**Background**

Paving contractors and municipal road depots lay concrete block paving in whole layers taken from the pallet. They need a hydraulic laying clamp that hangs from an excavator, squares a layer, lifts it and sets it down on screeded sand. Two workers guide it by hand. Contractors buy through dealers. Depots buy by tender, on price and on proof of safe lifting.

**Goals**

- Carry a 400 kg layer in jaws 1,200 mm long.
- Take layers 800 to 1,150 mm long between the jaws and 1,100 to 1,200 mm wide, of stones 60 to 100 mm thick.
- Square the layer before gripping, and leave no stone hanging on release.
- Turn the layer to any heading without limit.
- Set the layer down level, even when the boom is not plumb.
- Keep the grip if oil or electric power fails.

**Constraints**

- The carrier gives two oil circuits, 180 bar and 25 to 40 l/min, and no electrical link. Control runs from the crews' 18 V tool packs; one 5 Ah pack lasts an 8-hour shift.
- Coupler: frame 274 mm wide, 40 mm hook shaft, and two 32 mm lock holes 130 mm apart, 350 mm above the shaft and 15 mm to one side.
- Mass at most 330 kg. Width ready for work at most 2.2 m.
- Hand grips 900 to 1,200 mm above the jaw tips in the working position.
- Outdoors all year, in rain, sand and cement dust.
- EN 13155 applies.
- 150 a year, at a selling price near €15,000.
- The maker is a medium-sized steel fabricator with cutting, forming, machining, welding and painting. It buys castings, forgings, mouldings, plating, hydraulics and electronics.

---

**What a hanging layer asks of the jaws**

A layer gripped at two ends hangs as a flat arch. With 400 kg, 1,150 mm long and gripped 80 mm deep, the thrust is 400 × 9.81 × 1,150 / (8 × 80) = 7.1 kN. That takes the whole grip depth as the arch's rise, which flatters it, so I want about twice as much at the fingers.

The clamp and layer together weigh about 680 kg. Doubled for shock, that puts 13.4 kN on the hanging parts.

**One driven jaw, one set by hand**

Two driven jaws would need two cylinders kept in step. One cylinder pulling the bedding jaw against a machine jaw set by an M20 spindle does the same work, and the price aim settles it.

The stroke is 200 mm, the spindle gives 295 mm, and four pin holes stand 62 mm apart. Together they give 580 to 1,261 mm between the tips. The cylinder's eye, the yoke and the spindle's nut lie on one line, so the pull does not bend the yoke.

The cylinder is 50/25. At 180 bar against 20 bar of return it pulls 18 × 1,473 − 2 × 1,963 = 22.6 kN. The guides run 183 mm above the tips on pads 180 mm apart, so the pads' reactions add up to about twice the grip. With friction of 0.25, half the grip again is lost: 22.6 / 1.5 = 15 kN at the fingers. At 150 mm/s the cylinder needs 13 l/min, which the carrier has.

Each bedding guide is an 80 × 40 × 3 tube. It bends under 15 kN × 183 mm / 2 = 1.37 kNm. At its 50 mm hole that is about 120 MPa, so S355 hollow section is enough and saves mass over solid bar. PA6 pads leave 0.5 mm a side. The machine jaw only moves for setting, so its guides run steel on steel with 1 mm a side.

**Stones are never the same length**

A rigid jaw would grip only the longest rows. Each jaw therefore has 24 separate fingers at 50 mm pitch, leaning 18 degrees so that the tips touch first. Each pivots on the lower edge of its bar against three disc springs on one M10 screw. I estimate 3 mm of give at the tip at full grip, still to be tested.

A 1,100 mm layer loads 22 fingers with about 0.7 kN each. At the bar's edge that gives about 610 MPa, so the fingers are spring steel. Structural steel would stay bent.

**Squaring the sides, then getting out of the way**

Sliding side jaws would hang beside the layer and foul the paving already laid. Swinging arms lift clear through 148 degrees.

Sliding a 400 kg layer at a friction of 0.6 takes 2.4 kN, or 730 Nm at the rail's 0.31 m radius. A 25 mm cylinder of 120 mm stroke pushes about 8.3 kN. Pinned straight to a crank it would have only 17 mm of lever at the ends of 148 degrees, about 140 Nm. A lever and link, as on an excavator bucket, are quick at the top and strong at the stones. I estimate 920 Nm there and 90 Nm at the weakest point. An arm taken as 15 kg at 0.36 m needs 53 Nm.

Both arms close to the ends of their strokes, which centres the layer. M16 spindles set the rails 1,160 to 1,440 mm apart. Four 100 mm extenders bring that to 960 to 1,240 mm.

**Letting go cleanly**

When the jaws open, the first row can stay on the machine fingers. A bar across that row is pressed down by two springs of 3.4 N/mm, with about 0.7 kN, its own weight included, with the feet near the middle of their range. A small cylinder only lifts it. Driving it down as well would need more control and could crush the sand bed.

**Hanging level from a boom that is not**

A rigid mast would press the boom's tilt into the sand. Two crossed 25 mm pins swing 35 degrees each way, with friction washers to damp them. Below the rotator, two chains carry the machine end and two springs the bedding end.

The rotator hangs 225 mm from the chains in a spacing of 405 mm, so each spring carries about 1.7 kN with a full layer. At 52 N/mm it shortens by 33 mm. The layer's share, 1.1 kN, gives 21 mm of this and tips a clamp that hangs level empty by 3 degrees. Plain chains would keep that tilt, so each has a locked M12 turnbuckle, rated at 1 t against 13.4 × 180 / 405 / 2 = 3.0 kN at double load. It is set to the layer's weight: let out by 21 mm of its 40, it hangs a full layer level, and the empty clamp then tips 3 degrees the other way. When the clamp stands, the coil hangs slack, and a proximity switch beside it reports set-down.

The bought vane rotator gives 650 Nm at 180 bar. The loaded clamp has about 155 kg·m², so it reaches 120 degrees a second in half a second. Oil for the clamp passes through its shaft, and the battery rides below it, so neither limits the rotation.

Four screw-set feet rest on the stones and fix the grip depth, from 20 to 88 mm. They would screw up 4 mm further, but there the raised push-off bar meets the stones first. Two rollers steady the machine end.

**Oil, wires and a dead battery**

An aluminium block holds two four-way solenoid valves, a seat valve and a relief valve. Pilot-operated check valves on the main and side cylinders trap their oil when the coils are off. A sensor on the trapped side of the main cylinder confirms the grip and warns if it falls.

Electronics draw about 0.15 A, or 1.2 Ah in 8 hours. Coils add 0.9 A × 10 s × 250 layers, about 0.6 Ah.

Four hoses come from the boom. Two arch from the rotator's shaft to the valve block, and nine more serve the cylinders. Every lead ends in a sealed M8 plug on the controller's lid, so a damaged lead changes without opening the case.

**Making 150 a year**

At this number castings would carry pattern costs, and each change would need a new pattern. Plates are laser-cut and folded, sections sawn, and bosses turned. They locate in welding jigs, and pivots are reamed afterwards so that weld shrinkage does not spoil their line. This asks for flat plates, standard sections and bend radii that suit the thickness. Most welded steel is zinc-plated. Pins are C45, except where a flag is welded on; those are S355. The controller case is sintered nylon, as a mould would not pay.

Rotator, cylinders, cartridges, battery, display, sensors, chains and fasteners are bought.

**Assembly and service**

Fingers, feet, rollers and push-off go on the jaws first. Pads and the main cylinder go into the frame, then the machine jaw, the bedding feet and the bedding jaw, whose pin joins it to the rod. The cover and valves follow, then the suspension and rotator, the side carriages, and last the gimbal and coupler frame. A finger changes with one screw. Handles unplug after pulling their tube clips.

**Check against the brief**

- 400 kg in 1,200 mm jaws: 15 kN calculated against 7.1 kN; to be proof-loaded.
- Layer length: met, 580 to 1,261 mm of opening. Width: met, 960 to 1,440 mm, with extenders for the narrow layers.
- Stones of 60 to 100 mm: met, as the feet set 20 to 88 mm of grip and the tips can stay above a 60 mm stone's underside.
- Squaring and clean release: to be tested on real layers.
- Endless turning: missed. With the rails 1,100 mm apart on the extenders, the 34 mm handle bars lie 434 − 70 = 364 mm from the middle and 806 mm up, where a boom hose passes at 812 mm. The boom hoses must be led higher, clear of the bars at every width.
- Level set-down: 40 mm of setting in the chains against the 21 mm that a full layer needs; to be tested.
- Grip without power: provided by the check valves; leakage to be tested.
- Oil supply: met at 13 l/min for the main cylinder. No electrical link: met.
- 18 V pack for a shift: about 2 of 5 Ah; to be tested.
- Coupler: drawn to the given sizes; fit to be tried.
- Mass: 282 kg estimated against 330; to be weighed.
- Width: met, 1,940 mm over the handles.
- Hand height: met, 1,040 mm with the loops fully out. Each leg has one pin hole, which holds them there. Pinned 367 mm shorter, they would drop to about 890 mm, just short of the target. Pinned 292 mm shorter, they would give about 920 mm, but the loop's legs would then end 110 mm from the clamp's middle, so opposite loops would collide once the rails are set closer than 1,440 − 2 × 110 = 1,220 mm without extenders.
- Weather: plating, gasket and sealed plugs chosen; to be tested.
- EN 13155: to be tested.
- Price: not costed; bought units and shop hours have to be added up against the €15,000. Hand settings, one main cylinder and jig-welded plate serve it.

Two dangers remain, and both needs are missed. The suspension has no down stop, so the boom must not press on a standing clamp. The frame needs stops that catch the bridge before it traps hands or hoses. The boom's push on them, their height and a place clear of the hoses have to be worked out. There is also no emergency stop on the clamp itself; releasing the carrier's lever stops motion. Each handle needs a latching stop button that cuts all valve coils and so keeps the grip. Its lead has to cross to a sliding carriage and part where the handle unplugs, and the controller's twelve sockets are all taken; that wiring has to be worked out. The rotator, which obeys only the lever, needs its throttle set by trial to the workers' pace.

The down stops and the stop buttons are not in the model that follows, and its release waits for them, for the boom hoses' new path and for the throttle's trial.

design.py (build123d, millimetres) builds the pieces and their assembly, and ends with product, the parts list, where each made piece names the folder of its shop programs. Part 1 of 5:

FILE: design.py
"""Electro-hydraulic paver laying clamp for an excavator: 400 kg, 1200 mm jaws, 18 V control."""

import math
from collections import defaultdict

from build123d import *


# X is the main grip direction, with the bedding side at -X and the machine side at +X. Heights count from the finger tips.

# ---- Stock
T2, T27, T3, T5, T6, T8, T10, T13, T16, T19 = 1.9, 2.66, 3.04, 4.76, 6.35, 7.94, 9.53, 12.7, 15.88, 19.05
BEND_R = {T2: 2, T27: 2.5, T3: 3, T5: 7, T6: 11, T8: 15}  # inside radius by thickness
CLEAR = {4: 4.5, 5: 5.5, 6: 6.6, 8: 9, 10: 11, 12: 13.5, 16: 17.5, 20: 22}  # clearance holes, ISO 273 medium
CLINCH_HOLE, RIVET_HOLE_D = {4: 5.4, 6: 8.7}, 4.1
PLAY = 0.1  # comes off every pin
WELD_GAP = 0.2  # round a boss or tab in its laser-cut hole
PIN_D, PIN_HEAD_D, PIN_HEAD_H, CLIP_GROOVE_D, CLIP_T, PIN_TIP = 16, 22, 4, 12, 1.3, 3  # clevis pins with DIN 6799 clips
PIVOT_D, BUSH_OD, BUSH_L = 20, 23, 20  # ISO 3547 wrapped bushes
LINK_BUSH_OD, LINK_BUSH_L = 18, 15
BOSS_D, BOSS_L = 40, 43
LATCH_R, LATCH_PLAY, LATCH_OPEN, LATCH_HOLE_D = 40, 0.3, 70, 6.2  # folding locks of the setting spindles; LATCH_R runs from pivot to spindle

# ---- Adapter, gimbal and rotator
HEAD_X, HEAD_TURN = 10, -55  # place of the rotator; angle at which its case stands to the clamp
ADAPTER_Z, ADAPTER_W, ADAPTER_D, ADAPTER_H = 1050, 274, 120, 555
ADAPTER_SIDE = [(-60, 0), (60, 0), (60, ADAPTER_H, 12), (-20, ADAPTER_H, 25), (-40, 500, 25), (-40, 215, 40), (-60, 185, 40)]
ADAPTER_INNER = ADAPTER_W - 2 * T13
ADAPTER_WEB_H, ADAPTER_WEB_EAR = 70, (30, 12)
HOOK_D, HOOK_AT = 40, (-10, 150)
LOCK_AT, LOCK_EDGES, LOCK_HOLE_D, LOCK_HOLE_X = (5, 500), (-36, 56), 32, 65  # stands across the frame; the coupler's pins enter it along z, away from the hook shaft
HOLDER_W, HOLDER_FOOT, HOLDER_BOLT = 80, 98, (80, 21)
UPPER_PIN_Z, LOWER_PIN_Z, GIMBAL_PIN_D = 975, 878, 25
LUG_W, LUG_R, FRICTION_D, FRICTION_T = 73, 34, 50, 2
GIMBAL_GRIP = LUG_W + 2 * FRICTION_T + 2 * T13
GIMBAL_BOSS_D, GIMBAL_BOSS_L, CHEEK_R = 56, GIMBAL_GRIP - 2 * T8 - 2 * FRICTION_T, 36
GIMBAL_HEAD_D, GIMBAL_HEAD_AF, GIMBAL_HEAD_H, GIMBAL_SHANK, GIMBAL_PIN_L = 38, 32, 10, 101.5, 144
GIMBAL_THREAD_L, KEEPER_D, KEEPER_L, KEEPER_AT = 38, 4, 30, 136  # a spring pin behind each nut
ROTATOR_D, ROTATOR_Z, ROTATOR_H, SHAFT_D, SHAFT_END_Z = 150, 722, 86, 59, 606  # 3.5 t vane rotator
BYPASS_Z, BYPASS_PORTS, CLAMP_PORTS = 50, (-52, 52), ((-75, -22, 98), (-75, 22, 98))
G38_D, G38_PITCH = 16.66, 1.337  # ISO 228 G3/8
MOTOR_PORTS, MOTOR_PORT_Y, BYPASS_BODY = (-18, 18), -ROTATOR_D / 2 - 1, (64, 30, 28)  # the motor's A and B ports
BYPASS_END = (-ROTATOR_D / 2 - 16, BYPASS_Z + 44)
SWIVEL_PORT_X, SWIVEL_PORT_Y, SWIVEL_PORT_Z = -100, 22, 684

# ---- Bridge and suspension
BRIDGE_Z, BRIDGE_TUBE, BRIDGE_TUBE_L = 635, (40, 50, 4), 380
SPRING_X, CHAIN_X = -170, 235  # the bridge's two cross tubes
SOCKET_D, SOCKET_L, SOCKET_HOLE_D = 76, 54, 20
HANGER_EYE_D, HANGER_BUSH_D, HANGER_BUSH_L, HANGER_FLANGE_D, HANGER_FLANGE_T = 18, 17.7, 18, 30, 3
HANGER_WAIST_D, HANGER_FLANK = 14.5, 20  # a loaded eye centres itself in the bush's waist, and can lean there
HANGER_Y = BRIDGE_TUBE_L / 2 + T13 + HANGER_BUSH_L / 2
SPRING_FOOT, CHAIN_FOOT_Z, ANCHOR_R = (-214, 258), 262, 17
COIL_OD, COIL_WIRE, COIL_TURNS, COIL_FITTED, COIL_FREE = 72, 10, 8, 161, 173
COIL_TRAVEL, SUSPENSION_RANGE = 40, (-5, 1.5)  # from twice the rated load to set down
DRAWBAR_D, DRAWBAR_NECK, DRAWBAR_TAIL, DRAWBAR_SHIFT = 8, 8, 14, 9
DRAWBAR_R = (HANGER_EYE_D + DRAWBAR_D) / 2
EYE_SINK = DRAWBAR_R - HANGER_WAIST_D / 2 - DRAWBAR_D / 2 / math.cos(math.radians(HANGER_FLANK)) - PLAY / 2
DRAWBAR_WRAP = math.degrees(math.acos((DRAWBAR_R + DRAWBAR_NECK) / (2 * DRAWBAR_R)))  # of the eye, past a half turn on each side
SPRING_SPAN = math.hypot(SPRING_X - SPRING_FOOT[0], BRIDGE_Z - SPRING_FOOT[1])
SPRING_LEAN = math.degrees(math.atan2(SPRING_X - SPRING_FOOT[0], BRIDGE_Z - SPRING_FOOT[1]))
COIL_START = (SPRING_SPAN - COIL_FITTED) / 2
HOOK_X = math.sqrt(((COIL_OD - COIL_WIRE) / 2) ** 2 - (DRAWBAR_SHIFT / 2) ** 2)  # each hook turns back over the coil's last turn
HOOK_Z = COIL_START + COIL_FITTED - EYE_SINK - math.sqrt((HANGER_EYE_D / 2) ** 2 - (COIL_WIRE / 2 + 0.1) ** 2)
NECK_Z = 2 * DRAWBAR_R * math.sin(math.radians(DRAWBAR_WRAP))
DRAWBAR_LEG = math.hypot(HOOK_X - DRAWBAR_NECK - DRAWBAR_R, HOOK_Z - NECK_Z)
DRAWBAR_SPLAY = math.degrees(math.acos((HOOK_Z - NECK_Z) / DRAWBAR_LEG))  # the legs spread, and so centre the coil
CHAIN_WIRE, CHAIN_PITCH, CHAIN_WIDTH, CHAIN_LINKS = 8, 24, 11, 11
TURNBUCKLE_EYES, TURNBUCKLE_D, TURNBUCKLE_L, TURNBUCKLE_WINDOW, TURNBUCKLE_GAP = (1, 7), 26, 80, (13, 50), 10  # M12, between two of the links; lets out 40, which is not listed as a joint

# ---- Frame
GUIDE, GUIDE_Y, GUIDE_Z, GUIDE_L = (40, 80, 3), 275, 183, 748  # sections are width, height, wall
# The sleeves of the frame's plain telescopes leave 2 for the tubes' tolerances, and are bought with the inner weld bead scarfed.
MAIN_SLEEVE, SET_SLEEVE, SET_GUIDE_Y, SET_GUIDE_L = (60, 100, 4), (50, 90, 4), 220, 676  # inner pair
FRAME_FRONT, FRAME_REAR = -235, 190
FRAME_L = FRAME_REAR - FRAME_FRONT
PAD_X, PAD_D, PAD_T, PEG_D, PEG_L, PEG_PRESS = (-205, -25), 40, 5.5, 16, 3.5, 0.08
SIDE_PAD_D = 60  # spans the hole in the guide
REAR_TUBE, REAR_TUBE_X, REAR_TUBE_L = (60, 80, 5), 155, 2 * SET_GUIDE_Y - SET_SLEEVE[0]
CROSS_BEAM, CROSS_BEAM_L = (70, 70, 4), 680
CROSS_BEAM_Z = GUIDE_Z + MAIN_SLEEVE[1] / 2 + CROSS_BEAM[1] / 2
DECK_Z, DECK_W, DECK_REAR, WALL_X, WALL_TOP = GUIDE_Z + SET_SLEEVE[1] / 2, 470, -135, -114, 425
GROMMET_Y, GROMMET_Z, GROMMET_HOLE_D, GROMMET_SLOT = (90, 116, 142), 440, 10, 6  # slotted, so that leads go in with their plugs on
SET_DOWN_AT, SET_DOWN_GAP, SWITCH_POST_R, SWITCH_POST_FOOT = (-204, 169, 339), 4, 16, (-185, -145)  # sunk in its post, beside the far coil's path; sees the coil once it hangs slack
SET_DOWN_REACH = HANGER_Y + DRAWBAR_SHIFT / 2 - COIL_OD / 2 - SET_DOWN_GAP - SET_DOWN_AT[1]
MAIN_BASE_X, MAIN_CLOSED, MAIN_STROKE, MAIN_OUT, MAIN_VALVE_AT = 48, 372, 200, 112, 118  # cylinder 50/25
MAIN_BORE, MAIN_ROD, MAIN_OD, EYE_W, EYE_R = 50, 25, 60, 20, 16
YOKE_GAP, YOKE_H, YOKE_STRAP, SPINDLE_WAY_D = 48, 50, 15, 44  # two plates carry the grip from the cylinder's eye to the jaw spindle's nut
FORK_X = EYE_W / 2 + 0.5 + T8 / 2  # middle of each plate of a fork round an eye
FORK_W = 2 * FORK_X + T8

# ---- Jaws: x runs outward from the line of the finger tips
BEDDING_X, MACHINE_X, JAW_L = -485, 511, 1200
FINGERS, FINGER_W, FINGER_L, FINGER_LEAN, FINGER_HOLE, FINGER_WAIST = 24, 49, 98, 18, 80, (7, 52, 5)
FINGER_Y = [(k - (FINGERS - 1) / 2) * JAW_L / FINGERS for k in range(FINGERS)]
FINGER_BAR_START, BRACE_FOOT = 45, 103  # along the fingers
FINGER_T, DISC_STACK = T27, (28, 10.2, 5.3)  # three disc springs in series, 5.7 free; a finger's tip gives 3 at the full grip and 7 before they are flat
GUIDE_TOP, GUIDE_BOTTOM = GUIDE_Z + GUIDE[1] / 2, GUIDE_Z - GUIDE[1] / 2
BEAM_TOP, BRACE_DROP, GUIDE_SETBACK = GUIDE_TOP + T5, 15, T5 + T8  # web and cap stand between a guide's end and the beam's face
BEDDING_WEB, BEDDING_BOX_Z, BEDDING_TOP_Y, BEDDING_STEP_Z = 136, GUIDE_BOTTOM, 420, 175
BEDDING_FLANGE = [(95, 420, 5), (-10, 305, 10), (-10, 245, 10), (82, 110, 40)]
BEDDING_FLANGE_WINDOWS = [[(110, 385), (45, 312), (110, 312)], [(110, 238), (30, 238), (110, 122)]]
FLANGE_HOLE_D, FLANGE_HOLE_X, FLANGE_HOLE_Y = 6, 100, (35, 100)
WEB_HOLE_D, WEB_HOLE_Y, WEB_HOLE_Z = 50, (126, 211, 346), 178
GUIDE_HOLE_D, GUIDE_HOLE_X = 50, -139
ADJUST_Y, ADJUST_H, ADJUST_PITCH, ADJUST_HOLES, ADJUST_TAB, ADJUST_ROOT = 55, 50, 62, (-1, 0, 1, 2), 40, 86
LINCH_D, LINCH_AT, LINCH_WIRE = 6, 7, 1.5
ADJUST_X = BEDDING_X - (MAIN_BASE_X - MAIN_CLOSED - MAIN_OUT)  # the second of four pin holes
MACHINE_WEB, MACHINE_BOX_Z, MACHINE_FLANGE, MACHINE_TOP_Y, MACHINE_END_Z = 122, 119, 50, 505, 148
MACHINE_HOLE_D, MACHINE_HOLE_AT = 36, (522, 166)
RIB_Y, RIB_FRONT, RIB_ARCH = 317, -181, (-100, -28, 176)
RIB_WINDOWS = [[(-12, 212), (-34, 190), (-12, 190)], [(2, 212), (28, 212), (2, 192)], [(2, 182), (26, 196), (26, 182)],
               [(-14, 178), (-30, 178), (-14, 150)], [(2, 170), (26, 170), (2, 152)], [(2, 132), (26, 132), (26, 152)]]
RIB_PIN_AT, RIB_PIN_D, RIB_BOSS_D, RIB_BOSS_L, RIB_HEAD_D, RIB_HEAD_H = (62, 178), 25, 40, 45, 45, 6
RIB_PIN_L, RIB_KEY_AT = RIB_Y + T5 / 2 + RIB_BOSS_L - SET_GUIDE_Y + GUIDE[0] / 2 + 4, 30
SET_RANGE, SET_PITCH, SET_NUT_L = (-180, 115), 2.5, 30  # M20 spindle of the machine jaw, in line with the cylinder
SET_ROD_L, DOUBLER, SET_LATCH_TURN, SET_LATCH_SWING = 410, (110, 64), 150, 284.5
WEB_RIB_Y, WEB_RIB_W = 50, 44  # take the spindle's pull into flange and finger bar

# ---- Push-off
PUSH_X, PUSH_Z, PUSH_BAR, PUSH_L, PUSH_RANGE = -64, 103, (40, 40, 2), 1020, (-65, 5)
PUSH_END, PUSH_END_L, PUSH_KNOB_Y, KNOB_BOSS_D, KNOB_BOSS_L = (35, 35, 2), 250, 465, 20, 14
PUSH_ROD_Y, PUSH_ROD_L, PUSH_BRIDGE, LIFT_PAD_L = 140, 210, (82, 2 * SET_GUIDE_Y + 20), 70  # guides, springs and cylinder
PUSH_ROD_D, PUSH_ROD_THREAD, PUSH_RAM_Y, KEY_WAY_D = PIVOT_D - 2 * PLAY, 18, -48, 18  # the cylinder stands beside the yoke
PUSH_SPRING_OD, PUSH_SPRING_WIRE, PUSH_SPRING_TURNS, PUSH_SPRING_FREE = 40, 4, 16, 220
PUSH_SPRING_FITTED = GUIDE_TOP - PUSH_Z - PUSH_BAR[1] / 2 - T5
PUSH_BORE, PUSH_PISTON_ROD, PUSH_OD, PUSH_BARREL_L, PUSH_FLANGE, PUSH_BOLT_Y = 25, 16, 35, 140, (44, 80, 12), 29
PUSH_PORT_Z, PUSH_DRAIN_Z = 28, PUSH_BARREL_L - 20
THROTTLE, THROTTLE_AT, THROTTLE_BOLT_Y = (26, 96, 25), (95, -280), (-18, 10)  # sets the bar's speed
THROTTLE_INLET, THROTTLE_WAY, NIPPLE_L = (0, -40, 20), (-0.5, 0.35, 0.6), 40

# ---- Feet and rollers: z = 0 is the top of the outer tube
FOOT_TUBE, FOOT_TUBE_L, FOOT_TOP, FOOT_LEG, FOOT_LEG_L, FOOT_DISC_D = (30, 30, 2), 150, 264, (25, 25, 2), 160, 116
LEG_TOP, JACK_PITCH, JACK_DOWN, JACK_ROD_L, JACK_FLOAT, COLLAR_H = -48, 1.5, 30, 115, 0.2, 5
JACK_UP = -LEG_TOP - JACK_FLOAT - COLLAR_H
JACK_HEAD_AF, JACK_HEAD_H, JACK_HEAD_THREAD, JACK_PIN_D, JACK_PIN_DOWN, JACK_PIN_L, LOCK_EYE_D = 24, 28, 12, 5, 8, 45, 6.5
STIRRUP_W, STIRRUP_L, STIRRUP_BAND, STIRRUP_OUT = 32, 78, 14, 17
BEDDING_FOOT_X, MACHINE_FOOT_X = -250, -166
FOOT_RAIL, FOOT_RAIL_X, FOOT_RAIL_Z, FOOT_RAIL_PITCH = (20, 50, 3), (-125, 146), 167, 22
FOOT_SLIDER, FOOT_SLIDER_X = (30, 60, 4), (-174, 25)
SLIDER_GUIDE_X, RAIL_BRACKET_X, BRACKET_RIM, SLIDER_PLAY, SLIDER_MOUTH = -20, 140.5, 14, 0.5, 40
FOOT_TRAVEL = FOOT_RAIL_X[0] - BEDDING_FOOT_X - FOOT_TUBE[0] / 2  # five holes
FOOT_Y = GUIDE_Y + MAIN_SLEEVE[0] / 2 + T6 + FOOT_RAIL[0] / 2
PLUNGER_X, PLUNGER_D, PLUNGER_BOSS_D, PLUNGER_BOSS_L, PLUNGER_LIFT = -85, 10, 28, 16, 10
FOOT_LINK_FRONT, FOOT_LINK_REAR, FOOT_LINK_GAP, FOOT_LINK_R = (-286, 182), (-207, 196), 50, 14
STEADY_AT, STEADY_D = (-452, 173), 40
TOE_Z = 130  # the foot's toe bears under the slider's cheek, so that the links can't fold
FOOT_CHEEK = [(-205, 118, 3), (-205, TOE_Z), (-229, TOE_Z), (-229, 205, 4), (-300, 212, 6), (-338, 212, 10), (-364, 192, 20), (-470, 190, 14), (-470, 158, 14), (-305, 118, 10)]
FOOT_CHEEK_WINDOW = [(-306, 172), (-420, 176), (-420, 160), (-306, 136)]
SLIDER_CHEEK = [(-225, TOE_Z), (-200, TOE_Z), (-145, 139), (-145, 195), (-190, 212), (-225, 212)]
POST_X, POST_Y, POST_TOP, POST_TUBE, POST_L, POST_CAP_D = 345, 445, 352, (50, 4.5), 170, 56
POST_LEG, POST_LEG_L, AXLE_Z, DOG_Z, DOG_SLOT_W = (40, 4), 228, -250, -150, 8.3
DOG_BOSS_D, DOG_BOSS_L = 18, 8
DOG_SLOT = (DOG_Z - LEG_TOP - JACK_UP - 2, DOG_Z - LEG_TOP + JACK_DOWN)
WHEEL_D, WHEEL_W, WHEEL_HUB_D, WHEEL_HUB_L, WHEEL_DISH, AXLE_D = 135, 36, 40, 44, 3, 22
ROLLER_BOLT_Y, ROLLER_BOLT_Z, ROLLER_PLATE = 28, 160, (84, 64)
ROLLER_STRUT, ROLLER_RISE = (175, 44), 16
ROLLER_ROOT = (MACHINE_WEB + T8, 136)
ROLLER_ARM = [ROLLER_ROOT, (POST_X - 25, ROLLER_ROOT[1] + (POST_X - 25 - ROLLER_ROOT[0]) * math.tan(math.radians(ROLLER_RISE))), (POST_X - 25, 266, 5), (200, 200, 60), (MACHINE_WEB + T8, 186)]
ROLLER_ARM_HOLE = (283, 214, 36)
CRANK_FORK, CRANK_FORK_L = (32, 30, 3), 20
CRANK_D, CRANK_R, CRANK_START, CRANK_RUN, CRANK_DROP, CRANK_ANGLE, CRANK_TURN, CRANK_HEAD_H = 12, 24, 20, 24, 150, 80, 14, 50

# ---- Side carriage and arm: the origin is the arm's pivot, y runs outward
PIVOT_Y, PIVOT_Z, WIDTH_TRAVEL, ARM_SWING = 562, 320, 140, 148
SLIDE_TUBE, SLIDE_TUBE_L, SLIDE_Z = (60, 60, 3), 330, CROSS_BEAM_Z - PIVOT_Z
TICK_D, TICK_PITCH = 3, 20  # width scale, read at the cross beam's end
END_PLATE_Y, CENTRE_GAP = CROSS_BEAM_L / 2 + WIDTH_TRAVEL - PIVOT_Y, 76
TOP_TUBE, TOP_TUBE_L, TOP_TUBE_Y, TOP_TUBE_Z = (50, 70, 3), 410, -132, 193
TOP_TUBE_UNDER, TOP_TUBE_FACE, CRADLE_Z = TOP_TUBE_Z - TOP_TUBE[1] / 2, TOP_TUBE_Y + TOP_TUBE[0] / 2, TOP_TUBE_Z + 28
LEVER_AT, KNEE_AT, LUG_AT, ROD_AT, BASE_AT = (8, -65), (-43, 34), (4, 123), (-50, -1), (-303, 101)
LEVER_SWING, FORCE_TURN = 92, -20  # second knee hole, turned about the closed arm's lug: the arm closes to the same place with 16% more force, and opens 33 degrees less
SIDE_BORE, SIDE_ROD, SIDE_OD, SIDE_STROKE, SIDE_CLOSED = 25, 16, 35, 120, math.dist(BASE_AT, ROD_AT)
CENTRE_PLATE = [(END_PLATE_Y - 6, -92, 4), (0, -114, 40), (70, -116, 40), (146, -98, 8), (140, -50, 15), (64, 10, 60), (3, 98, 60), (TOP_TUBE_FACE + 10, CRADLE_Z, 4), (TOP_TUBE_FACE, CRADLE_Z),
                (TOP_TUBE_FACE, TOP_TUBE_UNDER), (-200, TOP_TUBE_UNDER, 30), (-335, 122, 24), (-328, 74, 24), (-160, -8, 30), (END_PLATE_Y - 6, -8, 6)]
CENTRE_WINDOWS = [[(-86, 92), (-128, 12), (-52, 12)], [(-150, 130), (-258, 104), (-160, 34)]]
CABLE_CLIP_AT, CABLE_CLIP_TURN, CABLE_CLIP_REACH = (-18, 80), 35, 12
NOSE_AT, NOSE_WINDOW = (122, -80), (16, 20)
ARM_SWITCH_L, SET_DOWN_L, SWITCH_GAP = 35, 40, 3
ARM_SWITCH_REACH = CENTRE_GAP / 2 + T6 - FORK_W / 2 - PIN_HEAD_H - SWITCH_GAP  # sees the head of the rod's pin when the arm is parked
HANGER_X, BUFFER_Z, BUFFER_D, BUFFER_L, BUFFER_FACE = 187, 138, 40, 25, -40
BUFFER_SEAT = BUFFER_FACE - BUFFER_L - T10
HANGER = [(0, 0, 30), (-66, 100, -10), (BUFFER_SEAT, 116, 0), (BUFFER_SEAT, BUFFER_Z + 22, 0), (TOP_TUBE_FACE + 10, CRADLE_Z, 0), (TOP_TUBE_FACE, CRADLE_Z, 0),
          (TOP_TUBE_FACE, TOP_TUBE_UNDER, 0), (-160, TOP_TUBE_UNDER, 0), (-140, 55, 20)]
HANGER_WINDOWS = [[(-130, 146), (-147, 92), (-133, 56)], [(-118, 132), (-92, 88), (-118, 48)], [(-80, 72), (-100, 32), (-48, 12)]]
ARM_GAP, ARM_TUBE, ARM_TUBE_AT = 44, (50, 50, 3), (-11, 215)
ARM_PLATE_X = ARM_GAP / 2 + T5 / 2
ARM_WINDOWS = [[(-4, 262), (-8, 226), (17, 222)], [(-34, 208), (0, 212), (4, 178)], [(-26, 160), (14, 162), (-21, 100)], [(13, 126), (-14, 62), (17, 62)]]
ARM_EDGE, ARM_TIE_Z, ARM_TIE_H, ARM_PAD_H, FLAG_R, FLAG_REACH = 30, 48, 30, 44, 19, 34
RAIL_AT, RAIL_TILT, RAIL_L, RAIL_H, RAIL_DEPTH, RAIL_MOUTH = (9, 362), 180 - ARM_SWING, 850, 50, 26, 26  # the rail stands upright at the stroke's end
RAIL_SCREW_X, PUSHER_X, PUSHER_L, RAIL_NUT = 245, (318, -118), 120, (44, 36)
RAIL_SHIFT = 100  # spare holes move the rail clear of the machine jaw's fingers when that jaw is set in for a short layer
CARRIER, CARRIER_L, CARRIER_HOLE_D = (30, 40, 3), 560, 25
EXTENDER_AF, EXTENDER_L, EXTENDER_THREAD, EXTENDER_STUD, EXTENDER_STOW_Y = 24, 100, 22, 35, (90, 150)  # go between carrier and rail for narrow layers; kept on the rear tube
HOLDER, HOLDER_END, HOLDER_PITCH, HOLDER_BOLTS = (50, 30, 4), -135, 15, (-75, -120)  # three rail heights
SEAT_Z = (-60, -140)
WIDTH_SPINDLE_AT, WIDTH_PITCH, WIDTH_ROD_L, WIDTH_BRACKET_Y, WIDTH_NUT_Y = (80, -14), 2, 365, 62, 312
WIDTH_LATCH_TURN, WIDTH_LATCH_SWING = 120, 236.5

# ---- Handles
HANDLE, HANDLE_Y, HANDLE_Z, HANDLE_X, HANDLE_RISE, HANDLE_REACH, HANDLE_R = (34, 2), -128, 486, 393, 24, 567, 100
HANDLE_SOCKET, SOCKET_BACK, SOCKET_FRONT, SOCKET_PIN_AT = (42, 3.5), 55, 65, -32
SPIGOT, SPIGOT_L, SPIGOT_PIN_AT, POST_LIFT, CLIP_PIN_D, CLIP_WIRE = (29, 3), 90, 52, 6, 8, 2.5
SPIGOT_Z = TOP_TUBE_Z + TOP_TUBE[1] / 2
BAR_END, BAR_PIN_X, BAR_SPIGOT_X = 366, 340, 295  # each socket plugs into the handle bar
PANEL_H, PANEL_CORNER, PANEL_NOTCH, PANEL_NOTCH_X, PANEL_NOTCH_Z = 160, (45, 55), (46, 12), 50, -105

# ---- Cover, valves and electrics
COVER_Y, COVER_FRONT, COVER_TOP, COVER_FLOOR = 161, -508, 496, 248
COVER_CHIN, COVER_BROW, COVER_CREST_X, COVER_HEEL_X = 319, 419, -426, -375
LID_HINGE, LID_LIP, LID_EAR_R, LID_OPEN, LID_WASHER_D = (-255, 478), 14, 11, 95, 20
COVER_NOTCH, COVER_HOLE_D, COVER_HOLE_X, LIP_GAP = (-218, 316), 5, -300, 8
SLOPE = math.degrees(math.atan2(COVER_TOP - COVER_BROW, COVER_CREST_X - COVER_FRONT))
SIDE_SCREW_X, FLOOR_SCREW_Z, SHELF_SCREW_Z = (-362, -238), 264, 343
FLOOR_BOLTS, FLOOR_REAR, SPACER_D = [(x, y) for x in (-215, -150) for y in (-147, 147)], -128, 20
SHELF_Z, SHELF_X = 310, (-478, -222)
CONSOLE_DEPTH, CONSOLE_L, CONSOLE_BOLTS, CONSOLE_BOLT_DEPTH = 8, 118, (12, 102), 25
WINDOW, WINDOW_AT, PANE, PANE_RIVETS = (62, 90), (56, -67), (92, 122), [(u, v) for u in (-39, 39) for v in (-54, 0, 54)]
SCREEN, DISPLAY, DISPLAY_SCREWS = (54, 80), (68, 106, 20), [(u, v) for u in (-22, 22) for v in (-47, 47)]
SWITCH_AT, SWITCH_CUT, LAMP_AT, KNOB_Z = (56, 70), (19.2, 12.9), (-300, 70), 352
BATTERY, BATTERY_AT, SHOE, SHOE_SCREW_X = (118, 76, 62), (-412, -90), (96, 64, 12), 30  # 18 V slide pack
BOARD, BOARD_AT, BOARD_T, BOARD_HOLE, BOARD_Z = (150, 84), (-325, 98), 1.6, (70, 37), 11
CASE, CASE_WALL, CASE_EAR, CASE_POST, CASE_LID_T = (176, 94, 24), 3, 93.5, (82.5, 41.5), T3
GASKET_T, GASKET_GAP, CASE_STOP_D = 1.5, 1.2, 6  # the corner stops leave the gasket 20% squeezed
CASE_TOP = CASE[2] + GASKET_GAP + CASE_LID_T
PLUG_PITCH, PLUG_Y, PLUG_H, CONTACT_DEPTH = 22, 30, 28, 8  # keyed M8 connectors, IEC 61076-2-104
PANEL_THREAD, PANEL_COLLAR, PANEL_NUT, PANEL_PEG_X = 10, 9, (3, 13), 6.25
PANEL_SOCKET_H = CASE[2] + GASKET_GAP - BOARD_Z - BOARD_T
PLUG_Z = CASE[2] + GASKET_GAP + PANEL_COLLAR
PLUGS = {name: ((k % 6 - 2.5) * PLUG_PITCH, PLUG_Y * (1 if k > 5 else -1)) for k, name in enumerate(
    ["battery", "switch", "display", "main valve", "side valve", "push-off valve", "lamp", "near arm", "far arm", "set-down", "grip pressure", "supply pressure"])}
BLOCK, BLOCK_Y, BLOCK_Z = (100, 220, 90), -50, 365  # valve block
BLOCK_FACE = WALL_X - BLOCK[0]
CAVITY_Z, VALVE_Y, RELIEF_Y, INLET_Y, DRAIN_Y = -27, (-75, -25, 25), 87, 48, 0
# Size 10 cartridge cavities, 7/8-14 UNF with an SAE J1926 O-ring seat: four-way for the valves, two-way for the relief valve
CAVITY_THREAD, CAVITY_PITCH, CAVITY_THREAD_L, CAVITY_MINOR, CAVITY_PILOT = 22.225, 1.814, 16, 20.5, 15.5
SEAL_SEAT_D, SEAL_SEAT_ANGLE, LEAD_IN_ANGLE = 23.95, 15, 20
FOUR_WAY = [(CAVITY_MINOR, 19.05, 22.2), (19.05, 17.48, 38.1), (17.48, 15.88, 54)], 63.5  # lands (mouth of the lead-in, bore, depth where the bore begins), and the last bore's end
TWO_WAY = [(17.48, 15.88, 23.6)], 33.3
B_AT, P_AT, A_AT = 18.3, 34.1, 50
T_AT = BLOCK[0] - B_AT  # the return gallery passes the valves' noses and the relief valve's side port
GALLERY_D, CROSS_PORT_D, DUCT_D, RELIEF_HOLE_D = 10, 6.4, 6, 38
PORT_D, FEED_PORT_D, PORT_PITCH, PORT_L = 14, 18, 1.5, 12  # ISO 9974 M14x1.5 and M18x1.5
BLOCK_BOLTS = [(y, z) for y in (-75, 75) for z in (2, 27)]
FITTING_H, TEE_REACH, COIL_PLUG, CARTRIDGE_THREAD_L = 46, 13, (32, 55), 12.5
MAIN_ORIFICE_D, SIDE_ORIFICE_D = 2.0, 1.0  # 150 mm/s closing and 105 degrees a second, at 180 bar


# ---- Sketch helpers
def outline(points, r=0.0):
    """A face through corner points; a point's third number is its own corner radius."""
    corners, places = [], [Vector(*p[:2]) for p in points]
    for k, p in enumerate(places):
        radius = points[k][2] if len(points[k]) > 2 else r
        a, b = (places[k - 1] - p).normalized(), (places[(k + 1) % len(places)] - p).normalized()
        half = math.acos(a.dot(b)) / 2
        cut = radius / math.tan(half)
        corners.append((p + a * cut, p + (a + b).normalized() * (radius / math.sin(half) - radius), p + b * cut) if radius else (p, p, p))
    return closed(corners)


def belt(circles):
    """A face inside a belt laid anticlockwise round circles (x, y, r); r = 0 is a corner, r < 0 a hollow."""
    normals = [math.atan2(b[1] - a[1], b[0] - a[0]) - math.acos((a[2] - b[2]) / math.dist(a[:2], b[:2])) for a, b in zip(circles, circles[1:] + circles[:1])]
    corners = []
    for k, (x, y, r) in enumerate(circles):
        sweep = math.copysign((math.copysign(1, r) * (normals[k] - normals[k - 1])) % math.tau, r)
        corners.append([Vector(x + r * math.cos(t), y + r * math.sin(t)) for t in (normals[k - 1], normals[k - 1] + sweep / 2, normals[k])])
    return closed(corners)


def closed(corners):
    edges = []
    for (start, middle, end), following in zip(corners, corners[1:] + corners[:1]):
        if (end - start).length > 1e-6:
            edges.append(Edge.make_three_point_arc(start, middle, end))
        if (following[0] - end).length > 1e-6:
            edges.append(Edge.make_line(end, following[0]))
    face = Face(Wire(edges))
    return face if face.normal_at().Z > 0 else -face


def strip(points, t):
    """The section of a bent sheet whose metal lies to the left of the line through points."""
    line, right, left = [Vector(*p) for p in points], [], []
    ways = [(b - a).normalized() for a, b in zip(line, line[1:])]
    for k, p in enumerate(line):
        before, after = ways[max(k - 1, 0)], ways[min(k, len(ways) - 1)]
        across = Vector(0, 0, 1).cross((before + after).normalized())
        other = p + across * (t / across.dot(Vector(0, 0, 1).cross(after)))
        turn = before.cross(after).Z
        radii = (0, 0) if abs(turn) < 1e-9 else (BEND_R[t] + t, BEND_R[t])[::1 if turn > 0 else -1]
        right.append((p.X, p.Y, radii[0]))
        left.append((other.X, other.Y, radii[1]))
    return outline(right + left[::-1])


def box_section(w, h, wall):
    """EN 10219 hollow section."""
    with BuildSketch(mode=Mode.PRIVATE) as section:
        RectangleRounded(w, h, 2 * wall)
        RectangleRounded(w - 2 * wall, h - 2 * wall, wall, mode=Mode.SUBTRACT)
    return section.sketch


def channel_section(w, h, wall):
    with BuildSketch(mode=Mode.PRIVATE) as section:
        Rectangle(w, h, align=(Align.CENTER, Align.MIN))
        with Locations((0, wall)):
            Rectangle(w - 2 * wall, h, align=(Align.CENTER, Align.MIN), mode=Mode.SUBTRACT)
    return section.sketch


def tube_section(d, wall):
    with BuildSketch(mode=Mode.PRIVATE) as section:
        Circle(d / 2)
        Circle(d / 2 - wall, mode=Mode.SUBTRACT)
    return section.sketch


def ring_profile(bore, d, length, edge=0.5):
    """Half section of a turned ring from z = 0, with all four edges chamfered."""
    a, b = bore / 2, d / 2
    return outline([(a + edge, 0), (b - edge, 0), (b, edge), (b, length - edge), (b - edge, length), (a + edge, length), (a, length - edge), (a, edge)])


def holes(d, *points):
    """Round holes in the sketch that is open."""
    with Locations(*[tuple(p) for p in points]):
        Circle(d / 2, mode=Mode.SUBTRACT)


def windows(shapes, r=3):
    for points in shapes:
        add(outline(points, r), mode=Mode.SUBTRACT)


def along(point, way):
    """A place at point whose z axis looks along way."""
    return Location(Plane(origin=point, z_dir=way))


def bore(d, point, way, depth):
    """A plain hole from point, along way, in the part that is open."""
    with Locations(along(point, way)):
        Cylinder(d / 2, depth, align=UP, mode=Mode.SUBTRACT)


def stud(d, point, way, length):
    with Locations(along(point, way)):
        Cylinder(d / 2, length, align=UP)


def hexagon(af, z, height):
    extrude(Plane.XY.offset(z) * outline([(af / math.sqrt(3) * math.cos(k * math.pi / 3), af / math.sqrt(3) * math.sin(k * math.pi / 3)) for k in range(6)]), height)


def turned(x, y, angle):
    c, s = math.cos(math.radians(angle)), math.sin(math.radians(angle))
    return x * c - y * s, x * s + y * c


def on_finger(out, up):
    """Jaw x and z of a point given across and along the fingers."""
    return turned(out, up, -FINGER_LEAN)


def on_rail(out, up, origin=RAIL_AT):
    """Arm y and z of a point given square to the rail's back and along it."""
    y, z = turned(out, up, -RAIL_TILT)
    return origin[0] + y, origin[1] + z


def on_slope(up, out):
    """Clamp x and z of a point given along the cover's slope and square to it."""
    x, z = turned(up, out, SLOPE)
    return COVER_FRONT + x, COVER_BROW + z


UP = (Align.CENTER, Align.CENTER, Align.MIN)
PX, NX, PY, NY, PZ, NZ = (1, 0, 0), (-1, 0, 0), (0, 1, 0), (0, -1, 0), (0, 0, 1), (0, 0, -1)
SIDES = (-1, 1)
CLOSED_LUG = Vector(LEVER_AT) + (Vector(turned(*LUG_AT, -ARM_SWING)) - Vector(LEVER_AT)).rotate(Axis.Z, LEVER_SWING)  # as the lever sees it
FORCE_AT = tuple(CLOSED_LUG + (Vector(KNEE_AT) - CLOSED_LUG).rotate(Axis.Z, FORCE_TURN))[:2]
WIDTH_LATCH_AT = tuple(a + b for a, b in zip(WIDTH_SPINDLE_AT, turned(LATCH_R, 0, WIDTH_LATCH_TURN)))
SET_LATCH_AT = turned(LATCH_R, 0, SET_LATCH_TURN)
SLOPE_PLANE = Plane(origin=(COVER_FRONT, 0, COVER_BROW), x_dir=(math.cos(math.radians(SLOPE)), 0, math.sin(math.radians(SLOPE))),
                    z_dir=(-math.sin(math.radians(SLOPE)), 0, math.cos(math.radians(SLOPE))))


# ---- Adapter and gimbal: x is the upper pin's axis
def make_adapter_base():
    with BuildPart() as part:
        with BuildSketch():
            RectangleRounded(ADAPTER_W, ADAPTER_D, 3)
            with GridLocations(2 * HOLDER_BOLT[0], 2 * HOLDER_BOLT[1], 2, 2):
                Circle(CLEAR[12] / 2, mode=Mode.SUBTRACT)
        extrude(amount=T16)
    return part.part


def make_adapter_side():
    with BuildPart() as part:
        with BuildSketch(Plane.YZ):
            add(outline(ADAPTER_SIDE))
            holes(HOOK_D + WELD_GAP, HOOK_AT)
        extrude(amount=T13 / 2, both=True)
    return part.part


def make_adapter_web():
    half, (ear, rise) = ADAPTER_INNER / 2, ADAPTER_WEB_EAR
    with BuildPart() as part:
        with BuildSketch(Plane.XZ):
            add(outline([(-half, 0), (half, 0), (half, ADAPTER_WEB_H + rise), (half - ear, ADAPTER_WEB_H, 60), (ear - half, ADAPTER_WEB_H, 60), (-half, ADAPTER_WEB_H + rise)]))
        extrude(amount=T10)
    return part.part


def make_lock_plate():
    front, back = LOCK_EDGES
    with BuildPart() as part:
        with BuildSketch():
            with Locations((0, (front + back) / 2 - LOCK_AT[0])):
                Rectangle(ADAPTER_INNER, back - front)
            holes(LOCK_HOLE_D, (-LOCK_HOLE_X, 0), (LOCK_HOLE_X, 0))
        extrude(amount=T16 / 2, both=True)
    return part.part


def make_hook_shaft():
    with BuildPart() as part:
        with BuildSketch(Plane.YZ):
            Circle(HOOK_D / 2)
        extrude(amount=ADAPTER_W / 2, both=True)
    return part.part


def make_pin_holder():
    inner, top = GIMBAL_GRIP / 2 - T8, ADAPTER_Z - UPPER_PIN_Z
    with BuildPart() as part:
        with BuildSketch(Plane.XZ):
            add(strip([(HOLDER_FOOT, top), (inner, top), (inner, -HOLDER_W / 2)], T8))
        extrude(amount=HOLDER_W / 2, both=True)
        with BuildSketch(Plane.YZ):
            Circle(HOLDER_W / 2)
            Rectangle(HOLDER_W, top, align=(Align.CENTER, Align.MIN))
            holes(GIMBAL_PIN_D, (0, 0))
        extrude(amount=HOLDER_FOOT, mode=Mode.INTERSECT)
        for side in SIDES:
            bore(CLEAR[12], (HOLDER_BOLT[0], side * HOLDER_BOLT[1], top), NZ, T8)
    return part.part


def make_gimbal_boss():
    with BuildPart() as part:
        with BuildSketch(Plane.XZ):
            add(ring_profile(GIMBAL_PIN_D, GIMBAL_BOSS_D, GIMBAL_BOSS_L, 1))
        revolve(axis=Axis.Z)
    return part.part


def make_gimbal_saddle():
    with BuildPart() as part:
        with BuildSketch():
            RectangleRounded(2 * CHEEK_R, GIMBAL_GRIP, 2)
        extrude(amount=T13)
    return part.part


def make_gimbal_cheek():
    top = UPPER_PIN_Z - GIMBAL_BOSS_D / 2 - T13 - LOWER_PIN_Z
    with BuildPart() as part:
        with BuildSketch(Plane.XZ):
            add(belt([(0, 0, CHEEK_R), (CHEEK_R - 4, top, 0), (4 - CHEEK_R, top, 0)]))
            holes(GIMBAL_PIN_D, (0, 0))
        extrude(amount=T13 / 2, both=True)
    return part.part


def turned_gimbal_pin():
    head, shank, end = GIMBAL_HEAD_D / 2, (GIMBAL_PIN_D - PLAY) / 2, GIMBAL_PIN_L
    with BuildPart() as part:
        with BuildSketch(Plane.XZ):
            add(outline([(0, -GIMBAL_HEAD_H), (head - 2, -GIMBAL_HEAD_H), (head, 2 - GIMBAL_HEAD_H), (head, 0), (shank, 0), (shank, GIMBAL_SHANK - 0.5),
                         (shank - 0.5, GIMBAL_SHANK), (10, GIMBAL_SHANK), (10, end - 1.5), (8.5, end), (0, end)]))  # M20 end
        revolve(axis=Axis.Z)
    return part.part


def make_gimbal_pin():
    with BuildPart() as part:
        add(turned_gimbal_pin())
        with BuildSketch():  # spanner flats
            Circle(GIMBAL_HEAD_D)
            RegularPolygon(GIMBAL_HEAD_AF / 2, 6, major_radius=False, mode=Mode.SUBTRACT)
        extrude(amount=-GIMBAL_HEAD_H, mode=Mode.SUBTRACT)
        bore(KEEPER_D, (-GIMBAL_PIN_D, 0, KEEPER_AT), PX, 2 * GIMBAL_PIN_D)
    return part.part


# ---- Bridge and suspension
def make_bridge_beam():
    front, rear, half = SPRING_X + BRIDGE_TUBE[0] / 2, CHAIN_X - BRIDGE_TUBE[0] / 2, BRIDGE_TUBE[1] / 2
    with BuildPart() as part:
        with BuildSketch(Plane.XZ):
            add(outline([(front, half - 6), (front, 6 - half), (HEAD_X - 50, -32, 50), (HEAD_X + 50, -32, 50), (rear, 6 - half), (rear, half - 6),
                         (HEAD_X + 50, half, 50), (HEAD_X - 50, half, 50)]))
            holes(SOCKET_HOLE_D + 0.5, (HEAD_X, 0))
        extrude(amount=T8 / 2, both=True)
    return part.part


def make_bridge_tube():
    with BuildPart() as part:
        extrude(Plane.XZ * box_section(*BRIDGE_TUBE), BRIDGE_TUBE_L / 2, both=True)
    return part.part


def make_bridge_cap():
    with BuildPart() as part:
        with BuildSketch(Plane.XZ):
            RectangleRounded(BRIDGE_TUBE[0] + 10, BRIDGE_TUBE[1] + 10, 10)
            holes(10, (0, 0))  # M10
        extrude(amount=T13 / 2, both=True)
    return part.part


def make_rotator_socket():
    with BuildPart() as part:
        with BuildSketch(Plane.XZ):
            add(ring_profile(SHAFT_D + 0.2, SOCKET_D, SOCKET_L, 1))
        revolve(axis=Axis.Z)
        bore(SOCKET_HOLE_D + 0.5, (0, -SOCKET_D, SOCKET_L / 2), PY, 2 * SOCKET_D)
    return part.part


def make_hanger_bush():
    hole, body, flange, end = 10.5 / 2, HANGER_BUSH_D / 2, HANGER_FLANGE_D / 2, HANGER_BUSH_L + HANGER_FLANGE_T
    waist, middle = HANGER_WAIST_D / 2, HANGER_FLANGE_T + HANGER_BUSH_L / 2
    flank = (body - waist) / math.tan(math.radians(HANGER_FLANK))
    with BuildPart() as part:
        with BuildSketch(Plane.XZ):
            add(outline([(hole, 0), (flange - 0.5, 0), (flange, 0.5), (flange, HANGER_FLANGE_T), (body, HANGER_FLANGE_T),
                         (body, middle - flank), (waist, middle), (body, middle + flank), (body, end - 0.5), (body - 0.5, end), (hole, end)]))
        revolve(axis=Axis.Z)
    return part.part


def make_drawbar():
    with BuildPart() as part:
        with BuildLine(Plane.XZ) as path:
            for side in SIDES:
                way, (x, z) = turned(0, 1, -side * DRAWBAR_SPLAY), turned(-side * DRAWBAR_R, 0, -side * DRAWBAR_SPLAY)
                neck, hook, tip = (side * (DRAWBAR_NECK + DRAWBAR_R) + x, NECK_Z + z), (side * HOOK_X + x, HOOK_Z + z), side * (HOOK_X + DRAWBAR_R)
                JernArc((0, -DRAWBAR_R), (side, 0), DRAWBAR_R, side * (90 + DRAWBAR_WRAP))
                JernArc(neck, (-way[0], -way[1]), DRAWBAR_R, side * (DRAWBAR_WRAP + DRAWBAR_SPLAY))
                Line(neck, hook)
                JernArc(hook, way, DRAWBAR_R, -side * (180 - DRAWBAR_SPLAY))
                Line((tip, HOOK_Z), (tip, HOOK_Z - DRAWBAR_TAIL))
        with BuildSketch(Plane(origin=path.wire() @ 0, z_dir=PZ)):
            Circle(DRAWBAR_D / 2)
        sweep(path=path.wire())
    return part.part


def make_suspension_spring():
    with BuildPart() as part:
        extrude(tube_section(COIL_OD, COIL_WIRE), COIL_FITTED)
    return part.part


def make_spring_anchor():
    foot = DECK_Z + T5 - SPRING_FOOT[1]
    with BuildPart() as part:
        with BuildSketch(Plane.XZ):
            add(belt([(0, 0, ANCHOR_R), (-19, foot, 0), (35, foot, 0)]))
            holes(10.5, (0, 0))
        extrude(amount=T10 / 2, both=True)
    return part.part


def make_chain_anchor():
    foot, rear = DECK_Z - CHAIN_FOOT_Z, FRAME_REAR - CHAIN_X
    with BuildPart() as part:
        with BuildSketch(Plane.XZ):
            add(belt([(0, 0, ANCHOR_R), (rear - 15, 2, 10), (rear - 90, foot + 8, 0), (rear - 90, foot, 0), (rear - 4, foot, 0)]))
            holes(16.5, (0, 0))
        extrude(amount=T10 / 2, both=True)
    return part.part


# ---- Frame
def make_main_sleeve():
    with BuildPart() as part:
        extrude(Plane.YZ * box_section(*MAIN_SLEEVE), FRAME_L)
        for x in PAD_X:
            bore(PEG_D, (x - FRAME_FRONT, -MAIN_SLEEVE[0], 0), PY, 2 * MAIN_SLEEVE[0])
            bore(PEG_D, (x - FRAME_FRONT, 0, -MAIN_SLEEVE[1]), PZ, 2 * MAIN_SLEEVE[1])
    return part.part


def make_setting_sleeve():
    with BuildPart() as part:
        extrude(Plane.YZ * box_section(*SET_SLEEVE), FRAME_L)
    return part.part


def pegged_pad(d):
    pad, peg = d / 2, (PEG_D + PEG_PRESS) / 2
    with BuildPart() as part:
        with BuildSketch(Plane.XZ):
            add(outline([(0, -PAD_T), (pad - 1.5, -PAD_T), (pad, 1.5 - PAD_T), (pad, 0), (peg, 0), (peg, PEG_L - 0.5), (peg - 0.5, PEG_L), (0, PEG_L)]))
        revolve(axis=Axis.Z)
    return part.part


def make_slide_pad():
    return pegged_pad(PAD_D)


def make_side_pad():
    return pegged_pad(SIDE_PAD_D)


def make_rear_tube():
    with BuildPart() as part:
        extrude(Plane.XZ * box_section(*REAR_TUBE), REAR_TUBE_L / 2, both=True)
        bore(SPINDLE_WAY_D, (-REAR_TUBE[0], 0, 0), PX, 2 * REAR_TUBE[0])
        for side in SIDES:
            for y in EXTENDER_STOW_Y:
                bore(10, (0, side * y, 0), NX, REAR_TUBE[0])  # M10
    return part.part


def make_yoke_plate():
    width, height, wall = REAR_TUBE
    front, rear, top, end = REAR_TUBE_X - width / 2 - YOKE_STRAP, REAR_TUBE_X + width / 2 + YOKE_STRAP, height / 2 + YOKE_STRAP, SET_NUT_X + SET_NUT_L
    upper = [(end, YOKE_H / 2, 3), (rear + 30, YOKE_H / 2, 30), (rear - 5, top, 20), (front + 5, top, 20), (MAIN_BASE_X - 22, EYE_R, 14)]
    with BuildPart() as part:
        with BuildSketch(Plane.XZ):
            add(outline([*upper, *[(x, -z, r) for x, z, r in upper[::-1]]]))
            with Locations((REAR_TUBE_X, 0)):
                RectangleRounded(width + 2 * WELD_GAP, height + 2 * WELD_GAP, 2 * wall, mode=Mode.SUBTRACT)
            holes(PIN_D, (MAIN_BASE_X, 0))
        extrude(amount=T8 / 2, both=True)
    return part.part


def make_setting_nut():
    with BuildPart() as part:
        extrude(tube_section(YOKE_GAP, (YOKE_GAP - 20) / 2), SET_NUT_L)  # M20
        chamfer(part.edges().filter_by(GeomType.CIRCLE).group_by(SortBy.RADIUS)[-1], 1)
    return part.part


def make_cross_beam():
    with BuildPart() as part:
        extrude(Plane.XZ * box_section(*CROSS_BEAM), CROSS_BEAM_L / 2, both=True)
    return part.part


def make_width_nut():
    x, z = WIDTH_SPINDLE_AT
    face = CROSS_BEAM[0] / 2
    with BuildPart() as part:
        with BuildSketch(Plane.XZ):
            add(belt([(x, z, 18), (face + 15, SLIDE_Z + 24, 0), (face, SLIDE_Z + 24, 0), (face, SLIDE_Z - 24, 0), (face + 30, SLIDE_Z - 14, 10)]))
            holes(16, (x, z))  # M16
        extrude(amount=-T19)
    return part.part


def make_deck():
    ear = GROMMET_Y[0] - 19
    with BuildPart() as part:
        with BuildSketch(Plane.XZ):
            add(strip([(FRAME_FRONT, DECK_Z), (WALL_X + T5, DECK_Z), (WALL_X + T5, WALL_TOP)], T5))
        extrude(amount=COVER_Y, both=True)
        with BuildSketch(Plane.XY.offset(DECK_Z)):
            with Locations(((FRAME_FRONT + DECK_REAR) / 2, 0)):
                RectangleRounded(DECK_REAR - FRAME_FRONT, DECK_W, 5)
        extrude(amount=T5)
        with BuildSketch(Plane.YZ.offset(WALL_X)):
            add(outline([(ear, WALL_TOP), (COVER_Y, WALL_TOP), (COVER_Y, GROMMET_Z + 15, 8), (ear, GROMMET_Z + 15, 8)]))
            with Locations(*[(y, GROMMET_Z) for y in GROMMET_Y]):
                Circle(GROMMET_HOLE_D / 2, mode=Mode.SUBTRACT)
                Rectangle(GROMMET_SLOT, 20, align=(Align.CENTER, Align.MIN), mode=Mode.SUBTRACT)
        extrude(amount=T5)
        for x, across in FLOOR_BOLTS:
            bore(CLEAR[8], (x, across, DECK_Z), PZ, T5)
        for across, up in BLOCK_BOLTS:
            bore(CLEAR[8], (WALL_X, BLOCK_Y + across, BLOCK_Z + up), PX, T5)
        bore(RELIEF_HOLE_D, (WALL_X, BLOCK_Y + RELIEF_Y, BLOCK_Z + CAVITY_Z), PX, T5)
    return part.part


def make_switch_post():
    with BuildPart() as part:
        with BuildSketch(Plane.XZ):
            add(belt([(0, 0, SWITCH_POST_R), *[(x - SET_DOWN_AT[0], DECK_Z + T5 - SET_DOWN_AT[2], 0) for x in SWITCH_POST_FOOT]]))
            holes(18, (0, 0))  # M18x1
        extrude(amount=-T8)
    return part.part


def make_foot_rail():
    start, end = FOOT_RAIL_X
    with BuildPart() as part:
        extrude(Plane.YZ.offset(start) * box_section(*FOOT_RAIL), end - start)
        for k in range(10):
            bore(PLUNGER_D + 0.5, (PLUNGER_X + k * FOOT_RAIL_PITCH, 0, 0), PY, FOOT_RAIL[0])
    return part.part


def bracket_outline(section):
    """A plate across the foot rail that is welded to the main sleeve's side and hooks under it. The origin is the rail's axis."""
    face, under = GUIDE_Y + MAIN_SLEEVE[0] / 2 - FOOT_Y, GUIDE_Z - MAIN_SLEEVE[1] / 2 - FOOT_RAIL_Z
    out, half, corner = section[0] / 2 + BRACKET_RIM, section[1] / 2 + BRACKET_RIM, 2 * MAIN_SLEEVE[2]
    top, heel, low = under + MAIN_SLEEVE[1] - corner, face - MAIN_SLEEVE[0] / 2, under - BRACKET_RIM - 2
    return outline([(heel, under), (heel, low, 8), (out, low, 10), (out, half, 8), (face + BRACKET_RIM, top, 5), (face, top), (face, under, corner)])


def make_rail_bracket():
    width, height, wall = FOOT_RAIL
    with BuildPart() as part:
        with BuildSketch(Plane.YZ):
            add(bracket_outline(FOOT_RAIL))
            RectangleRounded(width + 2 * WELD_GAP, height + 2 * WELD_GAP, 2 * wall, mode=Mode.SUBTRACT)
        extrude(amount=T10 / 2, both=True)
    return part.part

def slider_guide(align):
    """A gusset above the slider and a ledge below it hold it to the frame, so that the rail is no cantilever. The plunger's boss passes between their lips."""
    width, height, wall = FOOT_SLIDER
    with BuildPart() as part:
        with BuildSketch(Plane.YZ):
            add(bracket_outline(FOOT_SLIDER))
            RectangleRounded(width + 2 * SLIDER_PLAY, height + 2 * SLIDER_PLAY, 2 * wall, mode=Mode.SUBTRACT)
            Rectangle(2 * width, SLIDER_MOUTH, align=(Align.MIN, Align.CENTER), mode=Mode.SUBTRACT)
            Rectangle(width, height + 2 * SLIDER_PLAY, align=(Align.MAX, Align.CENTER), mode=Mode.SUBTRACT)
            Rectangle(4 * width, 2 * height, align=(Align.CENTER, align), mode=Mode.INTERSECT)
        extrude(amount=T10 / 2, both=True)
    return part.part


def make_slider_gusset():
    return slider_guide(Align.MIN)


def make_slider_ledge():
    return slider_guide(Align.MAX)


# ---- Jaws
def make_finger():
    half, (low, high, deep) = FINGER_W / 2, FINGER_WAIST
    with BuildPart() as part:
        with BuildSketch(Plane.YZ):
            add(outline([(-half, 0, 1.5), (half, 0, 1.5), (half, FINGER_L, 12), (-half, FINGER_L, 12)]))
            radius = (deep ** 2 + ((high - low) / 2) ** 2) / (2 * deep)
            holes(2 * radius, *[(side * (half - deep + radius), (low + high) / 2) for side in SIDES])
            holes(10.5, (0, FINGER_HOLE))
        extrude(amount=FINGER_T)
    return part.part


def finger_bar(web, top):
    lean = math.radians(FINGER_LEAN)
    with BuildPart() as part:
        with BuildSketch(Plane.XZ):
            add(strip([(web - T5, top), (FINGER_T / math.cos(lean) + top * math.tan(lean), top), on_finger(FINGER_T, FINGER_BAR_START)], T6))
        extrude(amount=JAW_L / 2, both=True)
        with BuildSketch(Plane.YZ.rotated((0, FINGER_LEAN, 0))):
            with Locations(*[(y, FINGER_HOLE) for y in FINGER_Y]):
                Circle(CLEAR[10] / 2)
        extrude(amount=FINGER_T + T6, mode=Mode.SUBTRACT)
    return part.part


def make_bedding_finger_bar():
    return finger_bar(BEDDING_WEB, BEDDING_BOX_Z)


def make_machine_finger_bar():
    return finger_bar(MACHINE_WEB, MACHINE_BOX_Z)


def brace(web, top):
    """The underside of a beam's lower flange, whose upper edge bears on the finger bar."""
    foot, heel, out = Vector(on_finger(FINGER_T + T6, BRACE_FOOT)), Vector(web, top - BRACE_DROP), Vector(on_finger(1, 0))
    way = (heel - foot).normalized()
    foot -= way * (T5 * Vector(0, 0, 1).cross(way).dot(out) / way.dot(out))
    return (foot.X, foot.Y), (heel.X, heel.Y)


def make_bedding_beam():
    flange_root, bend_z = BEDDING_WEB - T5 - BEND_R[T5], BEAM_TOP - T5 - BEND_R[T5]
    with BuildPart() as part:
        with BuildSketch(Plane.XZ):
            add(strip([*brace(BEDDING_WEB, BEDDING_BOX_Z), (BEDDING_WEB, BEAM_TOP), (flange_root - 1, BEAM_TOP)], T5))
        extrude(amount=JAW_L / 2, both=True)
        with BuildSketch(Plane.YZ):  # the web steps down at each end
            for side in SIDES:
                add(outline([(side * BEDDING_TOP_Y, BEAM_TOP + 1), (side * BEDDING_TOP_Y, BEDDING_STEP_Z, bend_z - BEDDING_STEP_Z - 3), (side * JAW_L, BEDDING_STEP_Z), (side * JAW_L, BEAM_TOP + 1)]))
        extrude(amount=BEDDING_WEB, mode=Mode.SUBTRACT)
        with BuildSketch(Plane.XY.offset(GUIDE_TOP)):  # top flange
            add(outline([(flange_root, BEDDING_TOP_Y), *BEDDING_FLANGE, *[(x, -y, r) for x, y, r in BEDDING_FLANGE[::-1]], (flange_root, -BEDDING_TOP_Y)]))
            windows([[(x, side * y) for x, y in points] for points in BEDDING_FLANGE_WINDOWS for side in SIDES], 5)
            holes(FLANGE_HOLE_D, *[(FLANGE_HOLE_X, side * y) for y in FLANGE_HOLE_Y for side in SIDES])
        extrude(amount=T5)
        with BuildSketch(Plane.YZ.offset(BEDDING_WEB)):
            with Locations(*[(side * y, WEB_HOLE_Z) for y in WEB_HOLE_Y for side in SIDES]):
                Circle(WEB_HOLE_D / 2)
            with Locations(*[(side * ADJUST_Y, GUIDE_Z) for side in SIDES]):
                Rectangle(T8 + WELD_GAP, ADJUST_TAB + WELD_GAP)
            with Locations(*[(side * GUIDE_Y, WEB_HOLE_Z) for side in SIDES]):
                SlotOverall(WEB_HOLE_D, 10, rotation=90)  # plug welds
        extrude(amount=-T5, mode=Mode.SUBTRACT)
    return part.part


def make_machine_beam():
    with BuildPart() as part:
        with BuildSketch(Plane.XZ):
            add(strip([*brace(MACHINE_WEB, MACHINE_BOX_Z), (MACHINE_WEB, BEAM_TOP), (MACHINE_WEB - MACHINE_FLANGE, BEAM_TOP)], T5))
        extrude(amount=JAW_L / 2, both=True)
        with BuildSketch(Plane.YZ):
            for side in SIDES:
                add(outline([(side * MACHINE_TOP_Y, BEAM_TOP + 1), (side * MACHINE_TOP_Y, BEAM_TOP - 12), (side * JAW_L / 2, MACHINE_END_Z), (side * JAW_L, MACHINE_END_Z), (side * JAW_L, BEAM_TOP + 1)]))
        extrude(amount=MACHINE_WEB, mode=Mode.SUBTRACT)
        for side in SIDES:
            bore(MACHINE_HOLE_D, (MACHINE_WEB, side * MACHINE_HOLE_AT[0], MACHINE_HOLE_AT[1]), NX, T5)
            for step in SIDES:
                bore(CLEAR[12], (MACHINE_WEB, side * POST_Y + step * ROLLER_BOLT_Y, ROLLER_BOLT_Z), NX, T5)
        bore(CLEAR[20], (MACHINE_WEB, 0, GUIDE_Z), NX, T5)
        bore(CLEAR[6], (MACHINE_WEB, SET_LATCH_AT[0], GUIDE_Z + SET_LATCH_AT[1]), NX, T5)
        for y in THROTTLE_BOLT_Y:
            bore(CLEAR[6], (THROTTLE_AT[0], THROTTLE_AT[1] + y, BEAM_TOP), NZ, T5)
    return part.part


def make_bedding_guide():
    end = BEDDING_WEB - GUIDE_SETBACK
    with BuildPart() as part:
        extrude(Plane.YZ.offset(end) * box_section(*GUIDE), -GUIDE_L)
        bore(GUIDE_HOLE_D, (GUIDE_HOLE_X, -GUIDE[0], 0), PY, 2 * GUIDE[0])
    return part.part


def make_machine_guide():
    end = MACHINE_WEB - GUIDE_SETBACK
    with BuildPart() as part:
        extrude(Plane.YZ.offset(end) * box_section(*GUIDE), -SET_GUIDE_L)
        bore(RIB_PIN_D, (RIB_PIN_AT[0], -GUIDE[0], RIB_PIN_AT[1] - GUIDE_Z), PY, 2 * GUIDE[0])
    return part.part


def make_guide_cap():
    with BuildPart() as part:
        with BuildSketch(Plane.YZ):
            RectangleRounded(GUIDE[0] + 10, GUIDE[1] - 16, 3)
        extrude(amount=T8)
    return part.part


def make_guide_stool():
    with BuildPart() as part:
        with BuildSketch(Plane.XZ):
            Rectangle(56, GUIDE_BOTTOM - MACHINE_BOX_Z, align=(Align.MAX, Align.MIN))
        extrude(amount=T8 / 2, both=True)
    return part.part


def make_adjusting_bar():
    """Its root fills the beam's height, and is welded to flange, web and finger bar."""
    shoulder, half, root, bend = BEDDING_WEB - T5, ADJUST_H / 2, GUIDE[1] / 2, BEND_R[T5]
    nose, neck = ADJUST_X + ADJUST_HOLES[0] * ADJUST_PITCH - half, ADJUST_ROOT - 3 * (root - half)
    with BuildPart() as part:
        with BuildSketch(Plane.XZ):
            add(outline([(nose, -half, half), (neck, -half, 60), (ADJUST_ROOT, -root), (shoulder, -root), (shoulder, root - bend), (shoulder - bend, root),
                         (ADJUST_ROOT, root), (neck, half, 60), (nose, half, half)]))
            with Locations((shoulder, 0)):
                Rectangle(T5, ADJUST_TAB, align=(Align.MIN, Align.CENTER))
            holes(PIN_D, *[(ADJUST_X + k * ADJUST_PITCH, 0) for k in ADJUST_HOLES])
        extrude(amount=T8 / 2, both=True)
    return part.part
